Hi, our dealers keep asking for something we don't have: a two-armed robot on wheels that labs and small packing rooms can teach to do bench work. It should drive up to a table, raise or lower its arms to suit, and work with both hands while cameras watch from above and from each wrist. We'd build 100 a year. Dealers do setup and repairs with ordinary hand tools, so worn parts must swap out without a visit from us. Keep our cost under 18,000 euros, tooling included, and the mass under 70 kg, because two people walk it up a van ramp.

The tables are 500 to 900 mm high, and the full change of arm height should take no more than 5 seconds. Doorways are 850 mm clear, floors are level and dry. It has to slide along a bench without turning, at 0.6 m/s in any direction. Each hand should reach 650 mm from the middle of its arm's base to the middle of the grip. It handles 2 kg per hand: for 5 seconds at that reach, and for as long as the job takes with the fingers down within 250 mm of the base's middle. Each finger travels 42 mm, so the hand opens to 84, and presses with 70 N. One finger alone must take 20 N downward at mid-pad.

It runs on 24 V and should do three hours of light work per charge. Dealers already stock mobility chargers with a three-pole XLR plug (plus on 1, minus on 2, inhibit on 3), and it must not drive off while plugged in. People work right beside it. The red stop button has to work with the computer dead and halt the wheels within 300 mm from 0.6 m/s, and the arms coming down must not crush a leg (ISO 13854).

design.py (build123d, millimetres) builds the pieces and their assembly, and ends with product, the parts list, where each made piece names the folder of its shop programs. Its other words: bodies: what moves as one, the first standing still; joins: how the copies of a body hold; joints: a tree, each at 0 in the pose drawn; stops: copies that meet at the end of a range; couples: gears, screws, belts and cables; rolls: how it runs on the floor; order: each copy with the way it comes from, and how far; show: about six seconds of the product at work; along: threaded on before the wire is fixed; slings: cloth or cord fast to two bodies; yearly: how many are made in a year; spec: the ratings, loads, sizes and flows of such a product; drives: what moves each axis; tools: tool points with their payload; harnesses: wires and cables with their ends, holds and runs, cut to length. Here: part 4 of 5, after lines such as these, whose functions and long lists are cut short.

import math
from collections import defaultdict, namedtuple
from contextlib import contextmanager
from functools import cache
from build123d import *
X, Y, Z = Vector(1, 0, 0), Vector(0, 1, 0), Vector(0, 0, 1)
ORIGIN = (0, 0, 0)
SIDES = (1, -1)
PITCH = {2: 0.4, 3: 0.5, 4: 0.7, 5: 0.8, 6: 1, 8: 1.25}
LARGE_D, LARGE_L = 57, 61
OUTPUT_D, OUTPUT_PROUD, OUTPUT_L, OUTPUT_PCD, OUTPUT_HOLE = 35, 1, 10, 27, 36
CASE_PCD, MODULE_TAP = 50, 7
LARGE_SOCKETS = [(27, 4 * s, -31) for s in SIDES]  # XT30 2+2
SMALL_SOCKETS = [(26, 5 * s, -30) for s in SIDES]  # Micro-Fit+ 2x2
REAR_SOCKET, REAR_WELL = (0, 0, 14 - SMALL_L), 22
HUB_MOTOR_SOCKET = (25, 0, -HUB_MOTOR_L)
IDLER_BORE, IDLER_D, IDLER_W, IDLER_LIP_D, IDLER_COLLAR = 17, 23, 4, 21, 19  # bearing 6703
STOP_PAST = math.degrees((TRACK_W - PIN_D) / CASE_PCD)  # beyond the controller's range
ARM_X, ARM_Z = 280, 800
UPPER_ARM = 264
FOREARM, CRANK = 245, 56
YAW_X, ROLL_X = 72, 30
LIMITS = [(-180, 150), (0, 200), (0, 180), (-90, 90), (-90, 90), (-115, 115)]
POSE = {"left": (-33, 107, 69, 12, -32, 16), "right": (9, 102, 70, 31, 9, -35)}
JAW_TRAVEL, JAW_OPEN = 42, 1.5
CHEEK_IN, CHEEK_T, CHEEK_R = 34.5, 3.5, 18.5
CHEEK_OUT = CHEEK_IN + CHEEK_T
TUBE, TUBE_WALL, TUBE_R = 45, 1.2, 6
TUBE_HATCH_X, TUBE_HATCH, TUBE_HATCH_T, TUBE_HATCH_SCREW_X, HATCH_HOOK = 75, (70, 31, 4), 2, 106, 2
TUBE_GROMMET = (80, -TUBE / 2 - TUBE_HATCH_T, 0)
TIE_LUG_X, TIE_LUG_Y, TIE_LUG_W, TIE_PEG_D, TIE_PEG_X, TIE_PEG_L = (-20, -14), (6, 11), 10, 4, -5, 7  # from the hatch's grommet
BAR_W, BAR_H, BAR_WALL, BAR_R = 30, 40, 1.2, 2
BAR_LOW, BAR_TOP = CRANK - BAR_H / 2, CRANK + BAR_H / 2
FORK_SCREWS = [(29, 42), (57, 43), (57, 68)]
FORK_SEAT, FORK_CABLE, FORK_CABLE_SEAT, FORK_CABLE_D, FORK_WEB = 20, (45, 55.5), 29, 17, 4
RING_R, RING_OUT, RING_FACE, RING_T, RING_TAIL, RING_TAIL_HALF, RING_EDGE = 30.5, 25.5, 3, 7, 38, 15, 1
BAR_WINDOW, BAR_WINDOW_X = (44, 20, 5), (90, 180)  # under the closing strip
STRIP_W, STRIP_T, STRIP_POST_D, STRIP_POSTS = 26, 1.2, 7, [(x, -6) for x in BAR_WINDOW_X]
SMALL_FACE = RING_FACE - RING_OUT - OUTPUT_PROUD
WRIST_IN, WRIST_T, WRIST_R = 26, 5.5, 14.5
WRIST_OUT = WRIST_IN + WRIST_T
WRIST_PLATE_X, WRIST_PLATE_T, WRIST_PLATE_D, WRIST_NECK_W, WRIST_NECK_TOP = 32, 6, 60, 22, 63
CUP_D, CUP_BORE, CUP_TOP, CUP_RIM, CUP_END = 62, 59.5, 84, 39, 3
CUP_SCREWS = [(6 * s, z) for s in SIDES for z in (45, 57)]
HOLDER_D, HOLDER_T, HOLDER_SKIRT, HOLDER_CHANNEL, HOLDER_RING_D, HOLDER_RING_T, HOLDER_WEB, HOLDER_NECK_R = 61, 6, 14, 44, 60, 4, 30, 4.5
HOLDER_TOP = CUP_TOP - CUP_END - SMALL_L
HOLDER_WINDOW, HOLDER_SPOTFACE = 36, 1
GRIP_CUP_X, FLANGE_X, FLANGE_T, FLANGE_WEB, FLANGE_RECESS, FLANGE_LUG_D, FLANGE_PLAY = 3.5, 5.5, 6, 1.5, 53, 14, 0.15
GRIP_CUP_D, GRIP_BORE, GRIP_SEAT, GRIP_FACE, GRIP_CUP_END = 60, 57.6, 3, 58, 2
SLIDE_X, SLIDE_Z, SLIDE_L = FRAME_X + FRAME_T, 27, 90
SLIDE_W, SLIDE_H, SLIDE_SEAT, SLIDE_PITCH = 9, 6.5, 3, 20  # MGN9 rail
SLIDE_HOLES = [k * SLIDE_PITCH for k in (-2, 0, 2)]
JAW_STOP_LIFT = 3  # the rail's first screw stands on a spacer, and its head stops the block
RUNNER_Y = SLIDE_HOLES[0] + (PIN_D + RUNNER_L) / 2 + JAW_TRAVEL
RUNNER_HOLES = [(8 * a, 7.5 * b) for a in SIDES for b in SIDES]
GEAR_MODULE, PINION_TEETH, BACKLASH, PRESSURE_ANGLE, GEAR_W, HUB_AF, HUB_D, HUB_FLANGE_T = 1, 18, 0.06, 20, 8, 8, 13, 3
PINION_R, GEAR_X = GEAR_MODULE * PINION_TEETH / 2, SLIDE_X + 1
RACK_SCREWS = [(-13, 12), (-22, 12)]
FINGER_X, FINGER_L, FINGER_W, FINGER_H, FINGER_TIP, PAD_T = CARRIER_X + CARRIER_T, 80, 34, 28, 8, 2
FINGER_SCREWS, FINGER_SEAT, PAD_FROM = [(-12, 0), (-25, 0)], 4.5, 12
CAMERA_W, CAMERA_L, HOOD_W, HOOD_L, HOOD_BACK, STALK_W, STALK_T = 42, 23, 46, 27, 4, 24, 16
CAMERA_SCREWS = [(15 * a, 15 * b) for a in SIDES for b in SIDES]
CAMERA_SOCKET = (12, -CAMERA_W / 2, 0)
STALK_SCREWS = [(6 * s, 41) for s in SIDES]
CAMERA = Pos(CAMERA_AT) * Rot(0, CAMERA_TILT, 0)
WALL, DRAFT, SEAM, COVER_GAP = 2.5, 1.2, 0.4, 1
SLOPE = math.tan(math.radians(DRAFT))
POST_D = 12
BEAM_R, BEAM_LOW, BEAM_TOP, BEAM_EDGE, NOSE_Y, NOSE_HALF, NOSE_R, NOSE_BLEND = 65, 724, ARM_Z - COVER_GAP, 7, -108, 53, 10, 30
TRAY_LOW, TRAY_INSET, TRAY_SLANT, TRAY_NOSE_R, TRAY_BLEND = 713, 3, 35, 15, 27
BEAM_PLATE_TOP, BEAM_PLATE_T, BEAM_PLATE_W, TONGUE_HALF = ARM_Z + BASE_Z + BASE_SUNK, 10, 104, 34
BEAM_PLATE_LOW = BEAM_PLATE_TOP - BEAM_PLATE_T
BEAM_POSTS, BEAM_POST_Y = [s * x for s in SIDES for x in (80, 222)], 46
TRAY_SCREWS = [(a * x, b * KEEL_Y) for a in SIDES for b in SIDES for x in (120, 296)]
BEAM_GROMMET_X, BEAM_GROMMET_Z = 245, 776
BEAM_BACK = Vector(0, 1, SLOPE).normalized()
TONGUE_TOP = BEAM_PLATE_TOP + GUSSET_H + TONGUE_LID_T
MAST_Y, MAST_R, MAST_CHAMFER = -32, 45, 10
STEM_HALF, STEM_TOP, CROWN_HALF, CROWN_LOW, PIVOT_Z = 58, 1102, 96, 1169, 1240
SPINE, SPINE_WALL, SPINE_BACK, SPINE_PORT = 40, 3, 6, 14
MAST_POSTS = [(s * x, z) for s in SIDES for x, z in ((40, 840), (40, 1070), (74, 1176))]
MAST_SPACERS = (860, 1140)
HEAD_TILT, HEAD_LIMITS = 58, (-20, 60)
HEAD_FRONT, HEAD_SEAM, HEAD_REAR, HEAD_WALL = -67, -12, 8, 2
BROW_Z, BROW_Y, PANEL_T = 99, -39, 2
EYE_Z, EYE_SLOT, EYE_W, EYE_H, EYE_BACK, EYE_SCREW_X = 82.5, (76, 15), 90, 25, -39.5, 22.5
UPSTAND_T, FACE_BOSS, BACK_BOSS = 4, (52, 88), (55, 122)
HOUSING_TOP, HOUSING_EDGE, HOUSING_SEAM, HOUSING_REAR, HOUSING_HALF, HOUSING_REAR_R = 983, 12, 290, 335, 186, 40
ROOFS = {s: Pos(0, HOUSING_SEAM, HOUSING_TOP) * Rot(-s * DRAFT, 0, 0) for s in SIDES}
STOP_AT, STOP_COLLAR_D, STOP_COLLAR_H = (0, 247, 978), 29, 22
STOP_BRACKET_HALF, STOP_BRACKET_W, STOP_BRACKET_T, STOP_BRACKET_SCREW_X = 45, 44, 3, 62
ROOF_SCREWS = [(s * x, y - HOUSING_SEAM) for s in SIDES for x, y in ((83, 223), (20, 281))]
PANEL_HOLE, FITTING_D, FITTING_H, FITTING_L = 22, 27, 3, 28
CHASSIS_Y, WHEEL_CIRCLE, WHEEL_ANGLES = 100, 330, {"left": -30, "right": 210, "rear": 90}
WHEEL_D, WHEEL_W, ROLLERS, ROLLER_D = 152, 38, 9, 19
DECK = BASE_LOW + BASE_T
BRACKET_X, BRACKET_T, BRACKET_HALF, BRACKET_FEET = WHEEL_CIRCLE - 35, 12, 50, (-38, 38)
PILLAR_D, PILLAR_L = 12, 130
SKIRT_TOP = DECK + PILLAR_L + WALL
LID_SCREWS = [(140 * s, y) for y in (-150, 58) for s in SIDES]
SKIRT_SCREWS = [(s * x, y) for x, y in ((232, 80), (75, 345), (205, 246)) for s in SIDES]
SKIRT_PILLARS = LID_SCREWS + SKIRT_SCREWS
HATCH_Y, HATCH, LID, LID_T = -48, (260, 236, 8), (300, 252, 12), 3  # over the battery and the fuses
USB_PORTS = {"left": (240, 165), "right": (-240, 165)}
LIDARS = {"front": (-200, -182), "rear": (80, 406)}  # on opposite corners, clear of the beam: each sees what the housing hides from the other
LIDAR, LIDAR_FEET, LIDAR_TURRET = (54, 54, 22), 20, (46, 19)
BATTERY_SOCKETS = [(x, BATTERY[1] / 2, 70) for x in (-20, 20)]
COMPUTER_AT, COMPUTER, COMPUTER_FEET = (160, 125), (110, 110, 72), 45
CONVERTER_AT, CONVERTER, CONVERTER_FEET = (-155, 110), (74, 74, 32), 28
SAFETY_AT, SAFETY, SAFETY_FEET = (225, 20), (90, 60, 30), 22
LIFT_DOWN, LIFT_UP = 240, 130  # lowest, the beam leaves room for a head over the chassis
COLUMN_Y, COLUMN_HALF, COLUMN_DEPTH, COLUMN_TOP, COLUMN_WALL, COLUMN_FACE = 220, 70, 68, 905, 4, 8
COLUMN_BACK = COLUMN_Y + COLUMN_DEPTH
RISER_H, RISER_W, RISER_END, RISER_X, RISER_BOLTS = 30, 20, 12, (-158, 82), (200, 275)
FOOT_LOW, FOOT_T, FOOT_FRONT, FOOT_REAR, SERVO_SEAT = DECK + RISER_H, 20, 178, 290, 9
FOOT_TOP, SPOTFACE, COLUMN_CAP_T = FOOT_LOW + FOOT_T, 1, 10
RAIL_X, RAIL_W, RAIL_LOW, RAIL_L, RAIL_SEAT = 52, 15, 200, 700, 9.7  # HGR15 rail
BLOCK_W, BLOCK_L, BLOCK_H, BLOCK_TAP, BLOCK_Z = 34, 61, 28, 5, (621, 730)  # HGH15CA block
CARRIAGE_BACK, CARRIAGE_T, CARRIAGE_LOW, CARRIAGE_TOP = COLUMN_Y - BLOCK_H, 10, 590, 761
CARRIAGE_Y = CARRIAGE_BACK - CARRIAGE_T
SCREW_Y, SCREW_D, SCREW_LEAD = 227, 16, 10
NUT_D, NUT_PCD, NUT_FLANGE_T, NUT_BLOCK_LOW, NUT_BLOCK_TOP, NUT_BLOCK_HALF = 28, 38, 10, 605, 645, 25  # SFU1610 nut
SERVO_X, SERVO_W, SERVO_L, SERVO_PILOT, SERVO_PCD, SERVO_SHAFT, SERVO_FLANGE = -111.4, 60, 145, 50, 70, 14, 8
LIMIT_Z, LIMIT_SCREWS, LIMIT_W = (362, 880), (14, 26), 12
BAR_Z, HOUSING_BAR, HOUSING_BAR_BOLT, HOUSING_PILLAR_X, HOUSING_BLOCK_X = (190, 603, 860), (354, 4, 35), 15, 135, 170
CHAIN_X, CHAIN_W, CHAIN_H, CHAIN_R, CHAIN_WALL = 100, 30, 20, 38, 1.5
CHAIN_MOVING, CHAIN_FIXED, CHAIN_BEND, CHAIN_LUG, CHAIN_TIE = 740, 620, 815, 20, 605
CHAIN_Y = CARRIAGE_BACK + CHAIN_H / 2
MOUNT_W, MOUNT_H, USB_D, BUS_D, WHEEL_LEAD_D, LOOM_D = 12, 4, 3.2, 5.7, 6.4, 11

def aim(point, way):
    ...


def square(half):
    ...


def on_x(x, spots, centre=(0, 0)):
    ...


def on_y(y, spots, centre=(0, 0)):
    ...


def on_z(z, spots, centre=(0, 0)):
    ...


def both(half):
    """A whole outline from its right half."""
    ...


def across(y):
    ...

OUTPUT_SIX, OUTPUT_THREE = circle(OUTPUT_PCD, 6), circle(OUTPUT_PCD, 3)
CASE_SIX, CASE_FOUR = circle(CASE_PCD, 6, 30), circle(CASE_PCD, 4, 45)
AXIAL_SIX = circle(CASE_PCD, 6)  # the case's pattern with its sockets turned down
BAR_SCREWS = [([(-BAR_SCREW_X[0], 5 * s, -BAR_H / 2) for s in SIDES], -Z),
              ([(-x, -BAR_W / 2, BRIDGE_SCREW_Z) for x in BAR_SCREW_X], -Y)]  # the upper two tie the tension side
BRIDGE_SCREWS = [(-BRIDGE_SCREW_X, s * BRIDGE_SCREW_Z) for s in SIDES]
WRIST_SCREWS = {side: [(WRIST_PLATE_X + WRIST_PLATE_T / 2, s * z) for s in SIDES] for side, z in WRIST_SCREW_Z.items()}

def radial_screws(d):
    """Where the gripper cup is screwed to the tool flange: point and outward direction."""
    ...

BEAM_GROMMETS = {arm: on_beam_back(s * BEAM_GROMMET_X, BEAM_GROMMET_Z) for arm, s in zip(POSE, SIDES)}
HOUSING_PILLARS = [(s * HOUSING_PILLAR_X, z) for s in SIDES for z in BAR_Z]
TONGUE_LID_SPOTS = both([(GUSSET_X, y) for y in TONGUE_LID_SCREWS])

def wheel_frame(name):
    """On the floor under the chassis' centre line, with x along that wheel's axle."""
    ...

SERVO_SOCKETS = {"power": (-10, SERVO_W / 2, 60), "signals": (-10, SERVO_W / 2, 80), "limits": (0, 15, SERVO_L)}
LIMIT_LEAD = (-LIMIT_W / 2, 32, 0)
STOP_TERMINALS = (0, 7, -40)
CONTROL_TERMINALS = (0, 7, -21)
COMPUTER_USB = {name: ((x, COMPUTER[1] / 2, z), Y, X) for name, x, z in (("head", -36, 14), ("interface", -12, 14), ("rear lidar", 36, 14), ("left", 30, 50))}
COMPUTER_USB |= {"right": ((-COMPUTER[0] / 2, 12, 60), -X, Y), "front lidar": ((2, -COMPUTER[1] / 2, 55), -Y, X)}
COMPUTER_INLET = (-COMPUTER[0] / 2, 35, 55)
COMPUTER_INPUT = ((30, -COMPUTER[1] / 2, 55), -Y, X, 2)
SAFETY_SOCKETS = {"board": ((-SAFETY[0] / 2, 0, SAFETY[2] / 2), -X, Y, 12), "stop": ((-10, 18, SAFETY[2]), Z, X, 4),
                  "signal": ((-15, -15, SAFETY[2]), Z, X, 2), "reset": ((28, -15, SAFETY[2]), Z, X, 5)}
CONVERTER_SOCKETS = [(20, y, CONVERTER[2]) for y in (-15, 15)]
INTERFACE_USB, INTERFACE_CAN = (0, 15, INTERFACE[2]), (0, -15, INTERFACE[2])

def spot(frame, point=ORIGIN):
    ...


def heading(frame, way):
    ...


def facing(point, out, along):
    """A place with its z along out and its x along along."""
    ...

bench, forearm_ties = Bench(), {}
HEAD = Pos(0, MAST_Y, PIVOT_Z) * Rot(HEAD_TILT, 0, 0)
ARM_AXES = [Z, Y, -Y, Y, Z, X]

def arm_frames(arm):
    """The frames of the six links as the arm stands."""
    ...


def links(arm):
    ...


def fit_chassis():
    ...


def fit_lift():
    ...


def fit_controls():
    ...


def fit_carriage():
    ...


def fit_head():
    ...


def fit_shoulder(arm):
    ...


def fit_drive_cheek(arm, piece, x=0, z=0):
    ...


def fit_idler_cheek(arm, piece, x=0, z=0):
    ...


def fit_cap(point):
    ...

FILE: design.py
def fit_forearm(arm):
    (fore, f3), (bracket, f4) = links(arm)[2:4]
    face = facing((0, SMALL_FACE, 0), -Y, -X)
    bench.on(fore, f3)
    fit_idler_cheek(arm, "Elbow idler cheek")
    with bench.group(fore, Z, 60):
        tube = bench.named[f"{arm} fore tube"] = bench.put("Forearm tube", X)
        bench.put("Knee block", -X, join=(tube, "glue"))
        forearm_ties[arm] = tied(tube, (BAR_WINDOW_X[0] + 8, BAR_W / 2 - BAR_WALL, BAR_TOP - 9), -Y, X, 4.6)
        bench.on(fore, f3 * Pos(FOREARM, 0, CRANK))
        bench.put("Wrist bridge", X, join=(tube, "glue"))
        for points, out in BAR_SCREWS:
            bench.screws("Button M3x6", points, out)
    bench.on(fore, f3)
    cheek = fit_drive_cheek(arm, "Elbow drive cheek")
    bench.screws("Cap M4x45", on_y(-FORK_SEAT, FORK_SCREWS), -Y, 25)
    bench.screws("Countersunk M3x12", on_y(-CHEEK_OUT, OUTPUT_SIX), -Y)
    fit_cap((0, -CHEEK_OUT, 0))
    bench.on(fore, f3 * Pos(FOREARM, 0, CRANK))
    with bench.group(f"{arm} pitch set", X, 60):
        bench.put("Drive ring", -Y)
        bench.module(f"{arm} J4", "Small", face, Y, bracket, f4 * face)
        bench.screws("Countersunk M3x8", on_y(-RING_OUT, CASE_SIX), -Y)
        ring = bench.named[f"{arm} idler ring"] = bench.put("Idler ring", Y)
        bench.screws("Countersunk M3x8", on_y(RING_OUT, CASE_FOUR), Y)
        bench.bearing("Idler", aim((0, WRIST_IN, 0), Y), Y, bracket, journal=ring)
        bench.grommet(f"{arm} wrist grommet", ring, (0, WRIST_IN + IDLER_W, 0), Y, "Long grommet")
    bench.screws("Cap M3x45", on_y(RING_FACE - RING_OUT, BRIDGE_SCREWS), -Y)
    bench.on(fore, f3)
    bench.grommet(f"{arm} knee grommet", cheek, on_y(-FORK_CABLE_SEAT, [FORK_CABLE])[0], -Y)
    bench.put("Closing strip", Z, travel=50)
    bench.screws("Tapping 2.9x6.5", on_z(BAR_LOW, STRIP_POSTS), -Z)
    fit_hatch(arm, "elbow", Pos(UPPER_ARM, 0, 0) * Rot(0, 180, 0))


def fit_hatch(arm, name, end=Pos()):
    upper, f2 = links(arm)[1]
    bench.on(upper, f2 * end)
    hatch = bench.named[f"{arm} {name} hatch"] = bench.copy("Arm hatch")
    bench.order.append({"put": [hatch], "path": [list(Vector(heading(bench.frame, way)) * far) for way, far in ((X, HATCH_HOOK + 1), (-Y, 25))]})
    bench.screws("Tapping 2.9x6.5", [(TUBE_HATCH_SCREW_X, TUBE_GROMMET[1], 0)], -Y)
    bench.grommet(f"{arm} {name} grommet", hatch, TUBE_GROMMET, -Y, "Large grommet")


def fit_wrist(arm):
    (bracket, f4), (wrist, f5), (gripper, f6) = links(arm)[3:]
    top = Pos(0, 0, CUP_TOP - CUP_END)
    bench.on(bracket, f4)
    bench.put("Wrist drive cheek", -Y)
    bench.screws("Countersunk M3x12", on_y(-WRIST_IN - CHEEK_T, OUTPUT_THREE), -Y)
    with bench.group(wrist, X, 60):
        bench.on(wrist, f5)
        bench.put("Roll holder", Z)
        bench.module(f"{arm} J5", "Small", top * Rot(0, 0, 180), Z, bracket, f4 * Pos(YAW_X, 0, 0) * top)
        bench.screws("Cap M3x12", on_z(HOLDER_TOP - HOLDER_T, CASE_FOUR), -Z)
        bench.module(f"{arm} J6", "Small", facing((ROLL_X, 0, 0), X, -Z), -X, gripper, f6 * facing(ORIGIN, X, Y), 70)
        pin, *others = on_x(ROLL_X - OUTPUT_PROUD + HOLDER_RING_T, AXIAL_SIX)
        bench.screws("Countersunk M3x10", others, X)
        bench.named[f"{arm} J6 pin"], = bench.screws("Cap M3x8", [Vector(pin) - X * HOLDER_SPOTFACE], X)
        bench.on(bracket, f4)
        bench.put("Yaw cup", Z, Pos(YAW_X, 0, 0), 50)
        bench.screws("Countersunk M3x8", on_z(CUP_TOP, OUTPUT_THREE, (YAW_X, 0)), Z)
        bench.put("Wrist plate", -X)
        bench.screws("Cap M3x10", on_x(WRIST_PLATE_X, CUP_SCREWS), -X)
    bench.screws("Countersunk M3x12", on_y(-WRIST_IN - CHEEK_T, WRIST_SCREWS[-1]), -Y)
    bench.put("Wrist idler cheek", Y, travel=30)
    bench.screws("Countersunk M3x12", on_y(WRIST_OUT, WRIST_SCREWS[1]), Y)


PINION_OPEN = math.degrees(JAW_OPEN / PINION_R)


def fit_gripper(arm):
    gripper, f6 = links(arm)[5]
    shaft = f6 * Rot(PINION_OPEN, 0, 0) * facing((GRIP_FACE, 0, 0), X, Z)
    bench.on(gripper, f6)
    bench.named[f"{arm} J6 track"] = bench.put("Tool flange", X)
    bench.screws("Countersunk M3x12", on_x(FLANGE_X + FLANGE_WEB, OUTPUT_SIX), X)
    with bench.group(gripper, X, 30):
        bench.named[f"{arm} cup"] = bench.put("Gripper cup", X)
        bench.module(f"{arm} grip", "Small", facing((GRIP_FACE, 0, 0), X, -Z), -X, f"{arm} pinion", shaft)
        bench.named[f"{arm} frame"] = bench.put("Gripper frame", X)
        bench.screws("Countersunk M3x12", on_x(SLIDE_X, AXIAL_SIX), X)
        bench.named[f"{arm} stalk"] = bench.put("Camera bracket", Z)
        bench.screws("Tapping 2.9x13", on_x(SLIDE_X, STALK_SCREWS), X)
        bench.on(gripper, f6 * CAMERA)
        bench.named[f"{arm} camera"] = bench.put("Wrist camera", X)
        bench.screws("Cap M2x6", on_x(HOOD_BACK / 2, CAMERA_SCREWS), -X)
        bench.on(f"{arm} pinion", shaft)
        hub = bench.put("Pinion hub", Z)
        bench.screws("Countersunk M3x8", on_z(HUB_FLANGE_T, OUTPUT_THREE), Z)
        # The hexagon carries the torque; retaining compound keeps the pinion on it.
        bench.named[f"{arm} pinion"] = bench.put("Pinion", Z, Pos(0, 0, GEAR_X - GRIP_FACE), join=(hub, "glue"))
        for jaw, turn in ((f"{arm} upper jaw", 0), (f"{arm} lower jaw", 180)):
            bench.on(gripper, f6 * Rot(turn, 0, 0))
            rail = Pos(SLIDE_X, 0, SLIDE_Z)
            bench.put("Jaw rail", X, rail, 30)
            stop, *others = [Vector(SLIDE_X + SLIDE_SEAT, y, SLIDE_Z) for y in SLIDE_HOLES]
            bench.screws("Cap M3x6", others, X)
            bench.put("Stop spacer", X, aim(stop, X))
            bench.named[f"{jaw} stop"] = bench.screws("Cap M3x10", [stop + X * JAW_STOP_LIFT], X)[0]
            bench.named[f"{jaw} block"] = bench.put("Jaw block", Y, rail * Pos(0, RUNNER_Y - JAW_OPEN, 0), 50, jaw)
            bench.on(jaw, f6 * Rot(turn, 0, 0) * Pos(0, -JAW_OPEN, 0))
            bench.named[f"{jaw} rack"] = bench.put("Rack", X)
        for jaw, turn in ((f"{arm} upper jaw", 0), (f"{arm} lower jaw", 180)):
            bench.on(jaw, f6 * Rot(turn, 0, 0) * Pos(0, -JAW_OPEN, 0))
            bench.put("Finger carrier", X)
            bench.screws("Countersunk M3x6", on_x(FINGER_X, RUNNER_HOLES, (RUNNER_Y, SLIDE_Z)), X)
            bench.screws("Countersunk M3x10", on_x(FINGER_X, RACK_SCREWS), X)
            with bench.group(f"{jaw} finger", X, 90):
                finger = bench.put("Finger", X, Pos(FINGER_X, 0, 0))
                bench.named[f"{jaw} pad"] = bench.put("Grip pad", Y, facing((FINGER_X, -PAD_T, 0), Y, X), join=(finger, "glue"))
            bench.screws("Cap M3x8", on_x(FINGER_X + FINGER_SEAT, FINGER_SCREWS), X)
    bench.on(gripper, f6)
    for point, out in radial_screws(GRIP_CUP_D):
        bench.screws("Button M3x6", [point], out)


def fit_panel_part(piece, point):
    name = bench.put(piece, Z, Pos(point), 60)
    bench.put("Panel nut", -Z, Pos(point) * Pos(0, 0, -WALL), 30)
    return name


def fit_tongue_lid():
    bench.on("carriage")
    bench.put("Tongue lid", Z)
    bench.screws("Countersunk M4x12", on_z(TONGUE_TOP, TONGUE_LID_SPOTS), Z)


def fit_mast_covers():
    bench.on("carriage", Pos(0, MAST_Y, 0))
    shell = bench.copy("Mast front shell")
    bench.order.append({"put": [shell], "path": [[0, -31, 0], [0, 0, -140], [0, -160, 0]]})  # up under the head's chin
    bench.several("Mast post", Y, [aim(p, -Y) for p in on_y(MAST_R - WALL, MAST_POSTS)], 90, (shell, "glue"))
    bench.several("Mast spacer", Y, [aim((0, SPINE / 2, z), Y) for z in MAST_SPACERS])
    bench.put("Mast rear shell", Y, Rot(0, 0, 180), 60)
    bench.screws("Button M4x30", [(0, MAST_R, z) for z in MAST_SPACERS], Y)
    bench.screws("Tapping 2.9x13", on_y(MAST_R, MAST_POSTS), Y)


def fit_beam_shell(piece, side):
    spots = [(x, side * BEAM_POST_Y) for x in BEAM_POSTS]
    bench.on("carriage")
    with bench.group(piece.lower(), side * Y, 70):
        shell = bench.put(piece, Z)
        posts = bench.several("Beam post", -Z, [Pos(p) for p in on_z(BEAM_PLATE_TOP, spots)], 80, (shell, "glue"))
    bench.named |= {f"{piece} post {x}": name for x, name in zip(BEAM_POSTS, posts)}
    bench.named[f"{piece} screw"] = bench.screws("Tapping 2.9x19", on_z(BEAM_PLATE_LOW, spots), -Z)[0]
    return shell


def close_shoulders():
    shell = fit_beam_shell("Beam rear shell", 1)
    for arm, point in BEAM_GROMMETS.items():
        bench.on("carriage")
        bench.grommet(f"{arm} beam grommet", shell, point, BEAM_BACK, "Large grommet")
        fit_hatch(arm, "shoulder")


def fit_upper_covers():
    fit_beam_shell("Beam front shell", -1)
    bench.put("Beam tray", -Z)
    bench.screws("Button M4x10", on_z(TRAY_LOW, TRAY_SCREWS), -Z)
    bench.on("head", HEAD)
    shell = bench.put("Head shell", -Y, travel=60)
    bench.screws("Tapping 2.9x13", on_y(EYE_BACK + UPSTAND_T, both([FACE_BOSS])), Y)
    bench.put("Face panel", -Y, across(BROW_Y).location, join=(shell, "glue"))
    bench.put("Head back", Y)
    bench.screws("Tapping 2.9x13", on_y(HEAD_REAR, both([BACK_BOSS])), Y)


def fit_lidar(name):
    bench.named[f"{name} lidar"] = bench.put("Lidar", Z, Pos(*LIDARS[name], SKIRT_TOP))
    bench.screws("Cap M4x8", on_z(SKIRT_TOP - WALL, square(LIDAR_FEET)[::3], LIDARS[name]), -Z)


def fit_skirt():
    bench.on("chassis")
    with bench.group("skirt front", Z, 150):
        bench.put("Skirt front", Z)
        fit_lidar("front")
        for arm, centre in USB_PORTS.items():
            bench.named[f"{arm} port"] = fit_panel_part("USB coupler", (*centre, SKIRT_TOP))


def fit_housing():
    with bench.group("housing front", Z, 850):
        shell = bench.put("Housing front", Z)
        bench.several("Housing block", Y, [Pos(0, 0, z) * Rot(0, turn, 0) for z in BAR_Z for turn in (0, 180)], join=(shell, "glue"))
        bench.put("Bellows seat", -Z, join=(shell, "glue"))
        bench.on("chassis", ROOFS[-1])
        bench.put("Roof plate", -Z, Pos(0, 0, -WALL))
        bench.screws("Button M4x6", on_z(0, ROOF_SCREWS), Z)
        bench.on("chassis")
    bench.screws("Tapping 2.9x13", on_y(COLUMN_BACK + HOUSING_BAR[1], both([(HOUSING_BLOCK_X, z) for z in BAR_Z])), Y)
    bench.step([bench.copy(piece, Pos(STOP_AT)) for piece in ("Stop switch", "Stop button")], Z, 60)
    bench.order.append({"put": [bench.copy("Panel nut", Pos(STOP_AT) * Pos(0, 0, -STOP_BRACKET_T))], "path": [[0, 0, -50], [0, 80, 0]]})


def close_housing():
    with bench.group("skirt rear", Y, 220):
        bench.put("Skirt rear", Z)
        fit_lidar("rear")
    bench.order.append({"put": [bench.copy("Housing back")], "path": [[0, 30, 0], [0, 0, 60], [0, 150, 0]]})  # in over the rear lidar
    bench.screws("Button M5x12", on_y(HOUSING_REAR, HOUSING_PILLARS), Y)
    bench.put("Battery lid", Z, Pos(0, 0, SKIRT_TOP))
    bench.screws("Button M5x12", on_z(SKIRT_TOP, SKIRT_SCREWS), Z)
    bench.order.append({"put": [bench.copy("Button screw M5x12", Pos(p)) for p in on_z(SKIRT_TOP + LID_T, LID_SCREWS)],
                        "path": [[0, 0, 30], [0, -350, 0]]})  # in under the beam
    # The bellows' end leaves are held by self-adhesive hook-and-loop tape, and pull off for service
    for piece, hosts in (("Upper bellows", ("Bellows seat-1", "Tongue lid-1")), ("Lower bellows", ("Skirt front-1", "Beam plate-1"))):
        name = bench.copy(piece)
        bench.order.append({"put": [name], "in_place": "opened"})
        bench.joins += [[name, host, "glue"] for host in hosts]


# Wiring
# 24 V from the battery, through the main switch, to the power board ("supply"): 30 A without end, which the computer shares out among the drives.
#   No fuse carries more than three quarters of its rating, and every lead and every board's header bears its fuse's rating:
#   branch                    load   fuse   header           lead
#   battery                   30 A   40 A   XT90 45 A        6 mm2 silicone 54 A
#   each wheel ("wheel")      4.6 A  7.5 A  Mini-Fit 9 A     1 mm2 10 A
#   lift servo ("lift")       10 A   15 A   Mega-Fit 20 A    AWG16 PTFE 15.6 A
#   each arm ("trunk")        10 A   15 A   Mega-Fit 20 A    AWG14 PTFE 16.7 A among four; from the beam board on ("feed"), AWG16 PTFE 15.6 A
#   head, off the right arm   1 A    3 A    Micro-Fit 5 A    0.5 mm2 6.7 A
#   Always on: the safety relay ("safety"), and 3 A to the converter, whose 19 V feed the computer ("converter in", "converter out").
#   The computer's USB gives 5 V to the CAN interface ("interface"), the head camera ("trunk"), the wrist cameras ("camera", "port")
#   and the two lidars, which between them see all round the chassis ("lidar").
# The stop needs no computer. The button's two contacts go to the safety relay ("controls").
#   Wheels and lift stop in category 0 (IEC 60204-1): the relay's instant contacts open two wired channels, STO_A and STO_B, which run through
#   the power board to each of the four drivers, take their torque off and let their spring brakes fall in. The chassis stands within 0.25 m.
#   Arms and head stop in category 1: the relay tells the computer at once ("signal"), which only damps them to rest. After 0.5 s it drops
#   two relays in series, which feed all drives, and a third relay shorts the drives' rail through a resistor,
#   so that the arms' motors, which have no holding brakes, brake through their drivers' diodes.
#   Both relays' break contacts lie in the reset loop, so a welded one bars the restart. The reset button ("controls") starts the rail's precharge;
#   the relays close once the rail is up, and the two STO channels last.
# The battery is charged at 10 A through its own 15 A fuse ("controls"). The socket is wired as on a wheelchair: plus on pin 1, minus on pin 2,
#   and the charger's plug bridges pin 3 to minus. That opens both STO channels, so wheels and lift stand braked until it is out and reset is pressed.
# Each drive holds its own driver and encoders; the servo also works its brake and reads both limit switches ("limits").
# J2 to J5 run over their rated torque for short times, so each joint module reads a thermistor in its winding and reports it on CAN.
#   At 100 C the computer sets the load down, or draws the arm in with its fingers down; the driver itself cuts off only at 120 C.
# Three CAN buses at 1 Mbit/s: left arm, right arm, and body (wheels, lift, head).
#   Each has 120 ohms in the interface, and at its far end in the gripper's module or on the beam board.


def bus_pins(branch):
    """The nets on pins 1 to 4 of every plug of a branch."""
    bus = {"left arm": "LEFT", "right arm": "RIGHT"}.get(branch, "BODY")
    return ["+24V_" + branch.upper().replace(" ", "_"), "GND", f"CANH_{bus}", f"CANL_{bus}"]


CAN_PINS = ["CANL_RIGHT", "CANH_RIGHT", "CANL_LEFT", "CANH_LEFT", "CANH_BODY", "CANL_BODY", "GND"]
STO_PINS = ["STO_A", "STO_B"]
TRUNK_PINS = [bus_pins("left arm")[0], bus_pins("right arm")[0], "GND", "GND"]
SAFETY_PINS = [*["+24V_SAFETY"] * 3, "LOOP_IN", "COIL_1", "LOOP_OUT", "COIL_2", "GND", "PRECHARGE", "SENSE", *STO_PINS]
MICRO_FIT_PLUS = {"amps": 12.5, "mm2": 1.35}
BUS_WIRES, TRUNK_WIRE = ("AWG16 PTFE flex", "AWG22 PTFE flex"), "AWG14 PTFE flex"
CORE_COLOURS = ["white", "brown", "green", "yellow", "grey", "pink", "blue", "red", "black", "violet", "grey-pink", "red-blue"]  # DIN 47100
harnesses = []


def led(frame, *points):
    return [spot(frame, p) for p in points]


def plug(name, by, at, out, row, angled=None, frame=None, **more):
    """The frame is given for a piece that goes in after its lead."""
    frame = frame or bench.place(name)
    end = {"on": bench.named.get(name, name), "by": by, "at": spot(frame, at), "out": heading(frame, out), "row": heading(frame, row), **more}
    return end | ({"exit": heading(frame, angled)} if angled else {})


def large(joint, k):
    return plug(joint, "XT30 2+2", LARGE_SOCKETS[k], X, Z, keyed="both sockets are in parallel")


def small(joint, k=None):
    at, out = (REAR_SOCKET, -Z) if k is None else (SMALL_SOCKETS[k], X)
    return plug(joint, "Micro-Fit 2x2", at, out, Y, keyed="all three sockets are in parallel", **MICRO_FIT_PLUS)


def header(board_name, ref):
    return {"board": f"{board_name} board-1", "ref": ref, "keyed": "labelled sleeves, and the leads' lengths"}


def terminals(name, at, out, row, poles):
    return plug(name, f"pluggable 3.81 {poles}", at, out, row)


def gripped(grommet):
    frame, name = bench.place(grommet), bench.named[grommet]
    return {"by": name, "at": spot(frame, (0, 0, -1)), "along": heading(frame, Z), "after": name}


def pegged(name):
    """A tie round the lead and the peg behind that hatch's grommet, closed before the hatch goes on."""
    frame, hatch = bench.place(name), bench.named[name]
    return {"tie": hatch, "at": spot(frame, Vector(TUBE_GROMMET) + Y * (TIE_LUG_Y[1] + 3)), "along": heading(frame, Y)}


def tied(host, point, out, along, d=BUS_D):
    """Sticks a tie mount on the host, and ties a bundle of that diameter to it."""
    place = facing(point, out, along)
    mount = bench.put("Tie mount", out, place, 6, join=(bench.named.get(host, host), "glue"))
    return {"tie": mount, "at": spot(bench.frame * place, (0, 0, MOUNT_H + d / 2)), "along": heading(bench.frame, along)}


def taut(*holds, slack=2):
    """A straight stretch from hold to hold."""
    return [holds[0], *[stop for a, b in zip(holds, holds[1:]) for stop in (round(math.dist(a["at"], b["at"])) + slack, b)]]


def harness(name, ends, runs, wires=(), cables=(), cover=None, after=None):
    """Each run lists ends by name, holds, free lengths and points; it may start with a dict of its own words."""
    holds, laid = [], []
    for run in runs:
        words = run[0] if isinstance(run[0], dict) and "at" not in run[0] else {}
        via = run[bool(words):]
        holds += [stop for stop in via if isinstance(stop, dict) and stop not in holds]
        via = [f"h{holds.index(stop) + 1}" if isinstance(stop, dict) else stop for stop in via]
        laid.append({"via": via, **({"cover": cover} if cover else {}), **words})
    harnesses.append({"name": name, "after": bench.named[after] if after else bench.order[-1]["put"][0], "ends": ends,
                      "holds": {f"h{k + 1}": hold for k, hold in enumerate(holds)}, "runs": laid, "wires": list(wires), "cables": list(cables)})


def bus(name, branch, a, b, runs, amps, after=None, signals=None):
    """Four dark twisted wires: supply, ground and the CAN pair, which at a board has a plug of its own."""
    starts = ["a.1", "a.2", *(("signals.1", "signals.2") if signals else ("a.3", "a.4"))]
    wires = [[net, starts[k], f"b.{k + 1}", f"{BUS_WIRES[k // 2]} {'grey' if k == 2 else 'black'}", amps if k < 2 else 0.05]
             for k, net in enumerate(bus_pins(branch))]
    harness(name, {"a": a, "b": b} | ({"signals": signals} if signals else {}), runs, wires, cover="twisted", after=after)


def pair(name, net, a, b, run, size, amps):
    """Minus on pin 1 and plus on pin 2, as on XT plugs."""
    wires = [["GND", "a.1", "b.1", f"{size} black", amps], [net, "a.2", "b.2", f"{size} red", amps]]
    harness(name, {"a": a, "b": b}, [run], wires, cover="twisted")


def cable(nets, a, b, d, size="0.25", amps=0.1, heavy=""):
    """A jacketed cable, wired pin to pin; its first two cores carry the amps, and may be of the heavier size."""
    cores = [[net, str(k + 1), str(k + 1), *((f"{CORE_COLOURS[k]} {heavy}".strip(), amps) if k < 2 else (CORE_COLOURS[k], 0.1))] for k, net in enumerate(nets)]
    return {"kind": f"{len(nets)}x{size} cable", "d": d, "from": a, "to": b, "cores": cores}


def multicore(name, nets, a, b, run, *sizes):
    harness(name, {"a": a, "b": b}, [["a", *run, "b"]], cables=[cable(nets, "a", "b", *sizes)])


def usb_cable(a, b):
    return {"kind": "black torsion-rated USB robot cable", "d": USB_D, "from": a, "to": b, "amps": 0.7}


def usb(name, a, b, run):
    harness(name, {"a": a, "b": b}, [run], cables=[usb_cable("a", "b")])


def can_pairs(a, b):
    return [{"kind": "2x0.14 twisted pair chain cable", "d": 2.8, "from": a, "to": b,
             "cores": [[CAN_PINS[k + n], *[str(k + n + 1)] * 2, CORE_COLOURS[n], 0.05] for n in (0, 1)]} for k in (0, 2, 4)]


def deck(x, y, along, d=WHEEL_LEAD_D):
    return tied("Base plate-1", (x, y, DECK), Z, Vector(*along, 0), d)


def wire_chassis():
    bench.on("chassis")
    relay = tied("Safety relay-1", (187, -3, DECK + SAFETY[2]), Z, Vector(0.3, -1, 0), WHEEL_LEAD_D)
    case = tied("Computer-1", (COMPUTER_AT[0] - COMPUTER[0] / 2, 82, 60), -X, -Y, WHEEL_LEAD_D)
    for name, ref, run in (("right", "J4", [150, [-72, 128, 92], [-96, 116, 60], *taut(deck(-103, 85, (-0.5, -1)), deck(-160, 35, (-1, -1))), 145]),
                           ("left", "J6", [155, [30, 105, 90], case, 140, [125, 32, 64], relay, 90]),
                           ("rear", "J7", [160, [22, 150, 82], [85, 168, 45], *taut(deck(100, 205, (0, 1)), deck(98, 275, (0, 1))),
                                           160, [70, 305, 60], [28, 298, 96]])):
        motor = plug(f"{name} wheel", "Mini-Fit 2x3", HUB_MOTOR_SOCKET, -Z, Y)
        multicore(f"{name} wheel", bus_pins(f"{name} wheel") + STO_PINS, header("Power", ref), motor, run, WHEEL_LEAD_D, "0.25 twisted pair", 4.6, "1 mm2")
    flank = tied("Servo case-1", (SERVO_X - SERVO_W / 2, SCREW_Y, 120), -X, Y, 5)
    ends = {"a": header("Power", "J5"), "b": plug("Servo case-1", "Mega-Fit 2x1", SERVO_SOCKETS["power"], Y, X),
            "c": header("Power", "J10"), "d": plug("Servo case-1", "Micro-Fit 2x2", SERVO_SOCKETS["signals"], Y, X)}
    nets = list(zip(bus_pins("lift") + STO_PINS, ("red", "black", "yellow", "green", "white", "brown")))
    harness("lift", ends, [["a", 190, [-60, 150, 100], [-135, 175, 110], flank], ["c", 180, [-60, 158, 92], [-133, 178, 106], flank],
                           [flank, 95, [-142, 284, 124], "b"], [flank, 90, [-142, 278, 140], "d"]],
            [[net, f"a.{k + 1}", f"b.{k + 1}", f"{BUS_WIRES[0]} {colour}", 10] for k, (net, colour) in enumerate(nets[:2])] +
            [[net, f"c.{k + 1}", f"d.{k + 1}", f"{BUS_WIRES[1]} {colour}", 0.05] for k, (net, colour) in enumerate(nets[2:])], cover="twisted")
    inlet, outlet = [plug("Converter-1", "XT30", at, Z, Y, keyed="inlet male, outlet female") for at in CONVERTER_SOCKETS]
    pair("converter in", "+24V_PC", header("Power", "J2"), inlet, ["a", 110, [-105, 84, 95], "b"], "AWG18 silicone", 3)
    pair("converter out", "+19V", outlet, plug("Computer-1", "XT30", COMPUTER_INLET, -X, Y),
         ["a", 120, [-110, 150, 82], tied("Column foot-1", (-45, FOOT_FRONT, FOOT_LOW + 12), -Y, X), 146, "b"], "AWG18 silicone", 3.5)
    usb("interface", plug("Computer-1", "USB-A", *COMPUTER_USB["interface"]), plug("CAN interface-1", "USB-C", INTERFACE_USB, Z, X),
        ["a", 51, deck(160, 250, (0.3, 1), USB_D), 150, [180, 290, 65], [160, 312, 100], "b"])
    harness("CAN", {"a": header("Power", "J9"), "b": plug("CAN interface-1", "JST XH 7", INTERFACE_CAN, Z, X)},
            [["a", 150, [52, 168, 90], tied("Column foot-1", (85, 225, FOOT_TOP), Z, Vector(0.7, 1, 0), 6), 102, "b"]],
            [["GND", "a.7", "b.7", "AWG24 black", 0.05]], can_pairs("a", "b"))
    multicore("safety", SAFETY_PINS, header("Power", "J3"), terminals("Safety relay-1", *SAFETY_SOCKETS["board"]),
            [140, [58, 20, 72], deck(112, 20, (1, 0), 7.4), 60], 7.3)
    multicore("signal", ["STOPPED", "STOPPED_RETURN"], terminals("Safety relay-1", *SAFETY_SOCKETS["signal"]), terminals("Computer-1", *COMPUTER_INPUT),
            [75], 4.2)
    down = taut(*[tied("Column-1", (-COLUMN_HALF, COLUMN_BACK - 12, z), -X, -Z, 3 if z > LIMIT_Z[0] else 6) for z in range(830, 280, -135)])
    ends = {name: plug(f"Limit switch-{k + 1}", "lead", LIMIT_LEAD, Y, Z) for k, name in enumerate(("low", "high"))}
    cables = [{"kind": "3x0.14 sensor cable", "d": 3, "from": name, "to": "servo",
               "cores": [[net, str(n + 1), str(3 * k + n + 1), colour, 0.02]
                         for n, (net, colour) in enumerate((("+24V_SENSORS", "brown"), ("GND", "blue"), (f"LIMIT_{name.upper()}", "black")))]}
              for k, name in enumerate(ends)]
    harness("limits", {"servo": plug("Servo case-1", "JST PH 6", SERVO_SOCKETS["limits"], Z, X), **ends},
            [["high", 65, *down, 100, "servo"], ["low", 85, down[-1]]], cables=cables)

def wire_carriage():
    bench.on("carriage")
    up = taut(*[tied("Mast spine-1", (SPINE / 2, MAST_Y, z), X, Z) for z in (845, 990, 1130)])
    multicore("head", bus_pins("head"), header("Beam", "J4"), small("head", 0), [144, [82, -5, 786], [42, -28, 790], *up, 95, [48, MAST_Y, 1180]],
              BUS_D, "0.5 twisted pair", 1)
    nape = taut(*[tied("Mast spine-1", (-11, MAST_Y + SPINE / 2, z), Y, -Z, USB_D) for z in range(1165, 810, -115)])
    fork = tied("Beam plate-1", (58, 6, BEAM_PLATE_TOP), Z, -X, 10)
    tongue = tied("Beam plate-1", (0, 85, BEAM_PLATE_TOP), Z, Y, 10)
    drop = tied("Carriage plate-1", (0, CARRIAGE_Y, 705), -Y, -Z, 10)
    front = tied("Carriage plate-1", (RAIL_X, CARRIAGE_Y, BLOCK_Z[0]), -Y, -Z, 10)
    moving = tied("Carriage plate-1", (CHAIN_X, CARRIAGE_BACK, CHAIN_TIE), Y, Z, 10)
    bench.on("chassis")
    fixed = tied("Housing bar-2", (CHAIN_X, COLUMN_BACK, CHAIN_FIXED - CHAIN_LUG - 7), -Y, Z, 10)
    down = taut(*[tied("Column-1", (COLUMN_HALF, 255, z), X, -Z, 10) for z in range(490, 140, -110)])
    low = down[-1]
    braid, chain = {"cover": "braid"}, round(2 * CHAIN_BEND - CHAIN_TIE - fixed["at"][2] + math.pi * CHAIN_R)
    ends = {"a": header("Power", "J8"), "b": header("Beam", "J1"), "c": header("Power", "J11"), "d": header("Beam", "J5"),
            "computer": plug("Computer-1", "USB-A", *COMPUTER_USB["head"]), "camera": plug("Head camera-1", "USB-C", ORIGIN, Y, X, -Z)}
    runs = [["b", 110, [118, 14, 791], [92, 22, 775], fork], ["d", 115, [115, 36, 778], fork], [braid, fork, 118, [8, 18, 755], tongue],
            ["camera", 175, *led(HEAD, (0, -15, 40), (-5, 0, 0)), [-10, MAST_Y + 24, PIVOT_Z - 24], *nape, 138, [-10, 5, 775], tongue],
            [braid, tongue, 122, [0, 155, 745], drop, 108, front, 135, [56, 172, 580], [76, 186, 562], [97, 199, 575], moving],
            [{"chain": True}, moving, chain, [CHAIN_X, CHAIN_Y + CHAIN_R, CHAIN_BEND + CHAIN_R], fixed], [braid, fixed, 112, *down],
            [braid, low, 195, [75, 215, 118], [62, 150, 110], "a"], [braid, low, 220, [72, 208, 124], [44, 150, 108], "c"],
            [low, 160, [115, 250, 70], "computer"]]
    wires = [[net, f"a.{k + 1}", f"b.{k + 1}", TRUNK_WIRE + (" red" if k < 2 else " black"), 10 + k % 2] for k, net in enumerate(TRUNK_PINS)]
    harness("trunk", ends, runs, wires, [*can_pairs("c", "d"), usb_cable("computer", "camera")])


WRAPPED, SLEEVED = {"cover": "spiral"}, {"cover": "sleeve"}


def service_loop(hatch):
    """From a hatch's grommet to its peg, and on in a loop that is long enough to plug the module with the hatch held off."""
    return [13, pegged(hatch), 120, *led(bench.place(hatch), (94, 6, 4), (98, 10, -10), (70, 8, -12))]


def wire_arm(arm):
    """Each lead is finished with both plugs, and is plugged through a window before that is closed."""
    _, _, (_, f3), (_, f4), (_, f5), _ = links(arm)
    s, branch = 1 if arm == "left" else -1, f"{arm} arm"
    j1, j2, j3, j4, j5, j6 = [f"{arm} J{k + 1}" for k in range(6)]
    elbow, knee, wrist = [gripped(f"{arm} {name} grommet") for name in ("elbow", "knee", "wrist")]
    bench.on("carriage")
    if s > 0:
        power, signals, runs = "J2", "J6", [["a", 92, [185, -2, 791], "b"], ["signals", 105, [190, 18, 778], "b"]]
    else:
        ties = taut(*[tied("Beam plate-1", (x, y, BEAM_PLATE_TOP), Z, -X, 4) for x, y in ((58, -12), (-45, -2), (-160, -2))])
        power, signals, runs = "J3", "J7", [["a", 88, [100, -12, 790], *ties, 92, "b"], ["signals", 105, [96, 24, 776], ties[0]]]
    bus(f"{arm} feed", branch, header("Beam", power), large(j1, s < 0), runs, 10, signals=header("Beam", signals))
    bus(f"{arm} upper arm", branch, large(j2, 1), large(j3, 1), [["a", 230, "b"]], 5.5, after=f"{arm} elbow drive cheek")
    bus(f"{arm} elbow", branch, large(j3, 0), small(j4, 0),
        [[elbow, *service_loop(f"{arm} elbow hatch"), "a"], [WRAPPED, elbow, 185, *led(f3, (50, -53, -20)), knee],
         [SLEEVED, knee, 80, *led(f3, (52, -8, CRANK), (75, 5, CRANK + 5)), forearm_ties[arm], 162,
          *led(f3, (125, 0, CRANK - 10), (148, -4, CRANK + 12), (172, 6, CRANK - 10)), "b"]],
        3, after=f"{arm} elbow drive cheek")
    bus(f"{arm} wrist", branch, small(j4), small(j6, 0) | {"after": bench.order[-1]["put"][0]},
        [["a", 12.5, wrist], [WRAPPED, wrist, 175, *led(f4, (3, 58, -12), (25, 55, -52), (58, 22, -62)), "b"]], 2.1, after=j4)
    bus(f"{arm} yaw", branch, small(j6) | {"after": bench.named[j6]}, small(j5),
        [["a", 62, *led(f5, (-21, 0, 8), (-21, 0, 24), (-10, 0, 31.5)), "b"]], 0.9, after=j5)
    bus(f"{arm} gripper", branch, small(j6, 1), small(f"{arm} grip", 0), [[SLEEVED, "a", 158, *led(f5, (28, 0, -90)), "b"]], 0.5)


def wire_shoulder(arm):
    """One free loop outside takes the turns of J1 and J2. Its inner end is tied to a post of the beam's rear shell before that goes on."""
    f1, s = arm_frames(arm)[0], 1 if arm == "left" else -1
    beam, shoulder = [gripped(f"{arm} {name} grommet") for name in ("beam", "shoulder")]
    loop = [(-100, -48, 45), (-60, -62, 100)] if s > 0 else [(-105, -5, 25), (-75, -35, 85), (-20, -62, 112)]
    x = s * max(BEAM_POSTS)
    on_post = {"tie": bench.named[f"Beam rear shell post {x}"], "at": [x + s * (POST_D / 2 + 2.2), BEAM_POST_Y, BEAM_GROMMET_Z - 14], "along": [0, 0, 1]}
    bus(f"{arm} shoulder", f"{arm} arm", large(f"{arm} J1", s > 0) | {"after": bench.named["Beam rear shell screw"]}, large(f"{arm} J2", 0),
        [["a", 88, [s * 214, 12, 762], [s * 222, 36, 749], on_post, 38, [s * 238, 46, 777], beam], [WRAPPED, beam, 320, [s * 254, 106, 788], *led(f1, *loop), shoulder],
         [shoulder, *service_loop(f"{arm} shoulder hatch"), "b"]], 8.1, after=f"{arm} J2 pin")


def down_the_back(x, first):
    return taut(*[tied("Column-1", (x, COLUMN_BACK, z), Y, -Z, LOOM_D) for z in (first, 520, 385, 250, 150)])


def wire_supply():
    fork = {"at": [-85, 42, 92], "along": [1, 0, 0]}
    down, corner, side = down_the_back(-50, 660), deck(-125, 308, (-1, 0), LOOM_D), deck(-184, 235, (0, -1), LOOM_D)
    over = tied("Converter-1", (-178, CONVERTER_AT[1], DECK + CONVERTER[2]), Z, -Y, LOOM_D)
    ends = {"battery": plug("Battery-1", "XT90", BATTERY_SOCKETS[0], Y, X), "board": header("Power", "J1"),
            "switch": plug("Main switch-1", "screw", CONTROL_TERMINALS, Y, X, pitch=10)}
    harness("supply", ends, [["battery", 88, fork], ["switch", 95, *down, 152, corner, 108, side, 134, over, 135, fork], [fork, 115, [-135, 26, 66], "board"]],
            [["BAT+", "battery.2", "switch.1", "6 mm2 silicone red", 30], ["+24V", "switch.2", "board.2", "6 mm2 silicone red", 30],
             ["GND", "battery.1", "board.1", "6 mm2 silicone black", 30]])


def wire_controls():
    """One loom down the column's back, from the stop button, the reset button and the charge socket."""
    top, middle = [tied("Column-1", (50, COLUMN_BACK, z), Y, -Z, d) for z, d in ((820, 5), (725, 9))]
    down, flank = down_the_back(50, 635), tied("Column foot-1", (RISER_X[1], 255, FOOT_TOP), Z, -Y, LOOM_D)
    fork, relay, charge = [tied("Computer-1", (x, y, DECK + COMPUTER[2]), Z, way, d)
                           for x, y, way, d in ((111.5, 160, Vector(0.4, -1, 0), LOOM_D), (208.5, 90, Vector(0.6, -1, 0), 9), (111.5, 85, Vector(-0.4, -1, 0), 7.5))]
    ends = {"stop": plug("Stop switch-1", "ferrule", STOP_TERMINALS, Y, X, frame=Pos(STOP_AT), pitch=4, after="Stop switch-1"),
            "reset": plug("Reset button-1", "solder", CONTROL_TERMINALS, Y, X, pitch=5),
            "inlet": plug("Charge socket-1", "solder", CONTROL_TERMINALS, Y, X, pitch=5), "battery": plug("Battery-1", "XT60", BATTERY_SOCKETS[1], Y, X),
            **{f"{name} input": terminals("Safety relay-1", *SAFETY_SOCKETS[name]) for name in ("stop", "reset")}}
    runs = [["stop", 165, [28, 298, 925], [50, 298, 860], *taut(top, middle, down[0])], ["reset", 84, middle], ["inlet", 77, down[0]],
            [*down, 105, [72, 298, 105], flank, 108, fork, 130, relay, 80, "stop input"], [relay, 120, "reset input"], [fork, 78, charge, 140, "battery"]]
    harness("controls", ends, runs,
            [["CHARGE+", "inlet.1", "battery.2", "AWG14 silicone red", 10], ["GND", "inlet.2", "battery.1", "AWG14 silicone black", 10],
             ["INHIBIT", "inlet.3", "reset input.5", "AWG22 blue", 0.01]],
            [cable(["STOP_11", "STOP_12", "STOP_21", "STOP_22"], "stop", "stop input", 4.8), cable(["RESET", "RESET_RETURN", "RESET_LAMP"], "reset", "reset input", 4.3)])


def wire_lidars():
    """The front lead goes round the battery; the rear one leaves by an angled plug, away from the wheel."""
    front = [deck(x, y, way, USB_D) for x, y, way in ((-120, -192, (1, 0)), (-30, -192, (1, 0)), (55, -192, (1, 0)), (152, -168, (1, 1)), (168, -55, (0, 1)))]
    rear = [deck(138, 345, (1, -0.3), USB_D), deck(188, 265, (0, -1), USB_D)]
    x, y = SKIRT_SCREWS[2]
    on_pillar = {"tie": f"Pillar-{SKIRT_PILLARS.index((x, y)) + 1}", "at": [x + (PILLAR_D + USB_D) / 2, y, 85], "along": [0, 0, 1]}
    for name, angled, run in (("front", None, [180, [-190, -188, 60], *taut(*front, slack=7), 125]),
                              ("rear", -Y, [130, [105, 350, 140], on_pillar, 85, *taut(*rear, slack=14), 66])):
        lidar = plug(f"Lidar-{list(LIDARS).index(name) + 1}", "USB-C", ORIGIN, -Z, X, angled, Pos(*LIDARS[name], SKIRT_TOP))
        usb(f"{name} lidar", lidar, plug("Computer-1", "USB-A", *COMPUTER_USB[f"{name} lidar"]), ["a", *run, "b"])


def wire_ports(crossing):
    for side, run in (("left", [165, [240, 200, 60], [220, 235, 70]]), ("right", [140, [-215, 165, 55], *crossing, 140, [20, 158, 60], [50, 140, 86]])):
        usb(f"{side} port", plug(f"{side} port", "USB-A", (0, 0, -FITTING_L), -Z, X), plug("Computer-1", "USB-A", *COMPUTER_USB[side]), ["a", *run, "b"])


def wire_camera(arm):
    """One free loop, from the hand to the forearm, takes the turns of J4, J5 and J6."""
    (_, f1), (upper, f2), (fore, f3), (_, f4), _, (gripper, f6) = links(arm)
    s = 1 if arm == "left" else -1
    bench.on(gripper, f6)
    hand = tied(f"{arm} cup", (40, -GRIP_CUP_D / 2, 0), -Y, -Z, USB_D)
    bench.on(fore, f3)
    bar = taut(*[tied(f"{arm} fore tube", (x, -BAR_W / 2, CRANK + 8), -Y, Vector(-1, 0, rise), USB_D) for x, rise in ((175, -0.15), (122, 0.3))])
    bench.on(upper, f2)
    tube = taut(*[tied(f"{arm} upper tube", (x, -10, TUBE / 2), Z, -X, USB_D) for x in (205, 135)])
    bench.on("carriage")
    high, out, down = 60, Vector(0, 1, SLOPE), Vector(4 * s, SLOPE, -1).normalized()
    place = facing((s * (ARM_X - 10), BEAM_R - high * SLOPE, BEAM_LOW + high), out, down)
    holder = bench.put("Cable holder", out, place, 10, join=("Beam rear shell-1", "glue"))
    beam = {"by": holder, "at": spot(place, (0, 0, MOUNT_H + USB_D / 2)), "along": heading(place, X)}
    usb(f"{arm} camera", plug(f"{arm} camera", "USB-C", CAMERA_SOCKET, -Y, X, -Z), plug(f"{arm} port", "USB-A", (0, 0, FITTING_H), Z, X),
        ["a", 98, hand, 345, *led(f6, (25, -55, -50)), *led(f4, (45, -80, -25), (0, -50, 15)), *bar,
         305, *led(f3, (60, -19, 85), (0, -15, 89), (-42, -15, 46), (-44, -15, -11)), *tube,
         325, *led(f1, (-40, 0, 95), (-80, 0, 40)), [s * (ARM_X - 40), 75, 798], beam, 785, [s * 320, 95, 730], [s * 315, 140, 450], "b"])


fit_chassis()
fit_lift()
fit_controls()
wire_chassis()
wire_supply()
wire_controls()
wire_lidars()
port_run = taut(*[deck(x, 164, (1, 0), USB_D) for x in (-150, -30)])
fit_carriage()
fit_head()
wire_carriage()
fit_tongue_lid()
fit_mast_covers()
for side in POSE:
    fit_shoulder(side)
    fit_forearm(side)
    fit_wrist(side)
    fit_gripper(side)
    wire_arm(side)
close_shoulders()
for side in POSE:
    wire_shoulder(side)
fit_upper_covers()
fit_skirt()
wire_ports(port_run)
fit_housing()
close_housing()
for side in POSE:
    wire_camera(side)


# Joints and drives


def hinge(name, on, moves, frame, axis, span=None):
    joint = {"name": name, "type": "hinge", "on": on, "moves": moves, "at": spot(frame), "axis": heading(frame, axis)}
    return joint | ({"range": list(span)} if span else {})


def drive(joint, rated, peak, speed, brake=False):
    return {"joint": joint, "by": [bench.named[joint], bench.named[joint + " output"]], "rated": rated, "peak": peak, "speed": speed, "brake": brake}


joints = [
    *[hinge(f"{name} wheel", "chassis", f"{name} wheel", wheel_frame(name) * Pos(BRACKET_X, 0, WHEEL_D / 2), X) for name in WHEEL_ANGLES],
    {"name": "lift", "type": "slide", "on": "chassis", "moves": "carriage", "at": [0, SCREW_Y, NUT_BLOCK_TOP], "axis": [0, 0, 1], "range": [-LIFT_DOWN, LIFT_UP]},
    hinge("lift screw", "chassis", "lift screw", Pos(0, SCREW_Y, FOOT_TOP), Z),
    hinge("lift rotor", "chassis", "lift rotor", Pos(SERVO_X, SCREW_Y, FOOT_TOP), Z),
    hinge("head", "carriage", "head", HEAD, X, [limit - HEAD_TILT for limit in HEAD_LIMITS]),
]
drives = [
    *[drive(f"{name} wheel", 8, 20, 540, brake=True) for name in WHEEL_ANGLES],  # their ramps are set to 1 m/s2, against tipping
    # 0.64 / 1.9 N m through 2:1 and a 10 mm lead, at 85%
    {"joint": "lift", "by": ["Servo case-1", "Servo shaft-1"], "rated": 680, "peak": 2000, "speed": 150, "brake": True},
    drive("head", 3, 7, 60),
]
couples = [
    {"follows": "lift screw", "drive": "lift", "ratio": -360 / SCREW_LEAD, "between": ["Ball screw-1", "Ball nut-1"], "unit": True},
    {"follows": "lift rotor", "drive": "lift screw", "between": ["Servo pulley-1", "Screw pulley-1"], "belt": "Belt-1"},
]
stops = [
    {"joint": "lift", "at": -LIFT_DOWN, "between": ["Carriage plate-1", "Buffer-1"]},
    {"joint": "lift", "at": LIFT_UP, "between": ["Carriage plate-1", "Buffer-2"]},
]
# The arms' ranges are each joint's own; the controller keeps the arms clear of each other and of the body.
GRIP_TURN = math.degrees(JAW_TRAVEL / PINION_R) - PINION_OPEN
for side in POSE:
    parent = "carriage"
    for k, (link, frame) in enumerate(links(side)):
        joints.append(hinge(f"{side} J{k + 1}", parent, link, frame, ARM_AXES[k], [limit - POSE[side][k] for limit in LIMITS[k]]))
        drives.append(drive(f"{side} J{k + 1}", *((12, 36, 220) if k < 3 else (3, 7, 300 if k == 3 else 290))))
        if track := bench.named.get(f"{side} J{k + 1} track"):
            stops += [{"joint": f"{side} J{k + 1}", "at": limit + s * STOP_PAST - POSE[side][k], "between": [bench.named[f"{side} J{k + 1} pin"], track]}
                      for limit, s in zip(LIMITS[k], (-1, 1))]
        parent = link
    joints.append(hinge(f"{side} grip", parent, f"{side} pinion", frame * Pos(GRIP_FACE, 0, 0), X, (-PINION_OPEN, GRIP_TURN)))
    drives.append(drive(f"{side} grip", 1.5, 1.5, 290))  # limited by its current, to 83 N at each jaw
    for jaw, other, way in ((f"{side} upper jaw", f"{side} lower jaw", -Y), (f"{side} lower jaw", f"{side} upper jaw", Y)):
        joints.append({"name": jaw, "type": "slide", "on": parent, "moves": jaw, "at": spot(bench.place(f"{jaw} block")),
                       "axis": heading(frame, way), "range": [-JAW_OPEN, JAW_TRAVEL - JAW_OPEN]})
        couples.append({"follows": jaw, "drive": f"{side} grip", "ratio": math.radians(PINION_R),
                        "between": [bench.named[f"{jaw} rack"], bench.named[f"{side} pinion"]]})
        stops += [{"joint": jaw, "at": -JAW_OPEN, "between": [bench.named[f"{jaw} pad"], bench.named[f"{other} pad"]]},
                  {"joint": jaw, "at": JAW_TRAVEL - JAW_OPEN, "between": [bench.named[f"{jaw} block"], bench.named[f"{jaw} stop"]]}]


def reach(grip, *angles):
    """Both arms go to these angles, the right one mirrored."""
    move = {f"{arm} grip": grip for arm in POSE}
    for arm, s in zip(POSE, SIDES):
        move |= {f"{arm} J{k + 1}": (s if k in (0, 4, 5) else 1) * angle - POSE[arm][k] for k, angle in enumerate(angles)}
    return move


def sidestep(distance):
    """The rear wheel rolls sideways; the front ones turn half as fast the other way, on their rollers."""
    return {"roll": distance, **{f"{name} wheel": -math.degrees(distance / WHEEL_D) for name in POSE}}


show = [
    {"move": {"head": -50, "lift": 50, **sidestep(-250), **reach(240, 20, 80, 75, 10, 10, 0)}, "seconds": 1.2},
    {"move": {"head": -5, "lift": -220, **reach(240, -15, 120, 95, 45, -15, 0)}, "seconds": 2},
    {"move": {f"{arm} grip": 30 for arm in POSE}, "seconds": 0.8},
    {"move": {"head": -25, "lift": 0, **reach(30, -5, 75, 80, -10, -50, 70)}, "seconds": 1.6},
    {"move": {"head": 0, **sidestep(0), **{joint: 0 for joint in reach(0, *POSE["left"])}}, "seconds": 1.2},
]

ALUMINIUM, EXTRUDED = "aluminium 6061-T6", "aluminium 6063-T6"
BLACK, WHITE, SILVER, CHARCOAL, DYED = "#18181b paint", "#e2e2e6 paint", "#b4b5b7 paint", "#2b2b32 paint", "#1d1d21 plastic"
ANODISED = "#18181b anodised"
STANDARDS = {"Cap": "ISO4762", "Countersunk": "ISO10642", "Button": "ISO7380", "Set": "ISO4026", "Tapping": "TAPPING"}
BRIGHT_SCREWS = ("Countersunk screw M3x8", "Countersunk screw M3x12", "Button screw M4x6")
LARGE_MODULE = "joint actuator 57 x 61: 24 V brushless motor, 36:1 planetary gearbox, two encoders, winding thermistor, CAN driver, 12/36 N m"
SMALL_MODULE = "joint actuator 56 x 46: 24 V brushless motor, 10:1 planetary gearbox, two encoders, winding thermistor, CAN driver, 3/7 N m"
WHEEL_MODULE = "wheel actuator 96 x 62: 24 V brushless motor, 6:1 planetary gearbox, encoder, CAN driver with two-channel STO, 8/20 N m, spring brake 4 N m"
SERVO = "servo motor 24 V 200 W, 60 mm flange, with CAN driver, two-channel STO, encoder and spring brake"
BALL_SCREW = "ball screw SFU1610 with nut, ends machined"
STOP = "emergency stop button 22 mm, twist to release, two positive-opening NC contacts"
SAFETY_RELAY = "configurable safety relay 24 V 3 W: two-channel stop, monitored reset, feedback loop, inhibit input, instant and delayed contacts"
CHARGE_SOCKET = "XLR 3 female charging socket 16 A, 22 mm, with self-closing flap"


def made(material, finish, *names):
    return {name: {"folder": name.lower().replace(" ", "_"), "material": material, "finish": finish} for name in names}


def bought(name, finish, material, grams, *threads):
    return {"bought": name, "finish": finish, "material": material, "grams": grams, "threads": [t for some in threads for t in some]}


def threads(points, way, d, length=MODULE_TAP, male=False, pitch=None):
    return [{"male": male, "d": d, "pitch": pitch or PITCH[d], "from": list(p), "to": list(Vector(p) + way * length)} for p in points]


def case_threads(length):
    return threads(on_z(-OUTPUT_PROUD, CASE_SIX), -Z, 3) + threads(on_z(-length, CASE_FOUR), Z, 3)


def feet_threads(half):
    return threads(on_z(0, square(half)[::3]), Z, 4)


PANEL_THREAD = threads([ORIGIN], -Z, PANEL_HOLE, FITTING_L, True, 1)
pieces = {
    **made(ALUMINIUM, ANODISED, "Base cup", "Shoulder plate", "Shoulder drive cheek", "Shoulder idler cheek", "Drive plate", "Idler plate",
           "Tube plug", "Wrist drive cheek", "Wrist idler cheek", "Wrist plate", "Yaw cup", "Roll holder", "Tool flange", "Gripper cup",
           "Neck bridge"),
    **made(ALUMINIUM, WHITE, "Elbow drive cheek", "Elbow idler cheek", "Knee block", "Wrist bridge", "Drive ring", "Idler ring"),
    **made(ALUMINIUM, "aluminium", "Gripper frame", "Beam plate", "Gusset", "Carriage plate", "Nut block", "Column foot", "Foot riser",
           "Bearing cap", "Column cap", "Housing bar", "Pillar", "Housing pillar", "Buffer pillar", "Wheel bracket", "Tongue lid", "Roof plate"),
    **made(EXTRUDED, ANODISED, "Upper arm tube", "Mast spine"),
    **made(EXTRUDED, WHITE, "Forearm tube"),
    **made(EXTRUDED, "aluminium", "Column", "Beam keel"),
    **made("aluminium 7075-T6", ANODISED, "Finger carrier"),
    **made("aluminium 7075-T6", "aluminium", "Pinion hub", "Rack"),
    **made("aluminium 5052-H32", "aluminium", "Battery strap", "Stop bracket", "Control bracket"),
    **made("mild steel S235", BLACK, "Base plate"),
    **made("mild steel S235", "blackened steel", "Nut bar"),
    **made("alloy steel 42CrMo4", "blackened steel", "Pinion"),
    **made("stainless steel 303", "stainless steel", "Neck stub"),
    **made("PA12", DYED, "Joint cap", "Finger", "Camera bracket", "Neck", "Housing block", "Bellows seat", "Arm hatch"),
    **made("PA12", WHITE, "Closing strip"),
    **made("PA12", CHARCOAL, "Head shell", "Head back"),
    **made("ABS", SILVER, "Beam front shell", "Beam rear shell", "Housing front", "Housing back", "Skirt front", "Skirt rear", "Battery lid"),
    **made("ABS", CHARCOAL, "Mast front shell", "Mast rear shell", "Beam tray"),
    **made("ABS", DYED, "Beam post", "Mast post"),
    **made("acrylic", "#101014 plastic", "Face panel"),
    **made("rubber NBR", "#b9b9bd plastic", "Grip pad"),
    **made("FR4", "green plastic", "Power board", "Beam board"),
    "Large module case": bought(LARGE_MODULE, BLACK, "aluminium", 355, case_threads(LARGE_L)),
    "Large module output": bought(LARGE_MODULE, "aluminium", "aluminium", 25, threads(on_z(0, OUTPUT_SIX), -Z, 3)),
    "Large module lamp": bought(LARGE_MODULE, "#7dffb0 plastic", "PC", 0.1),
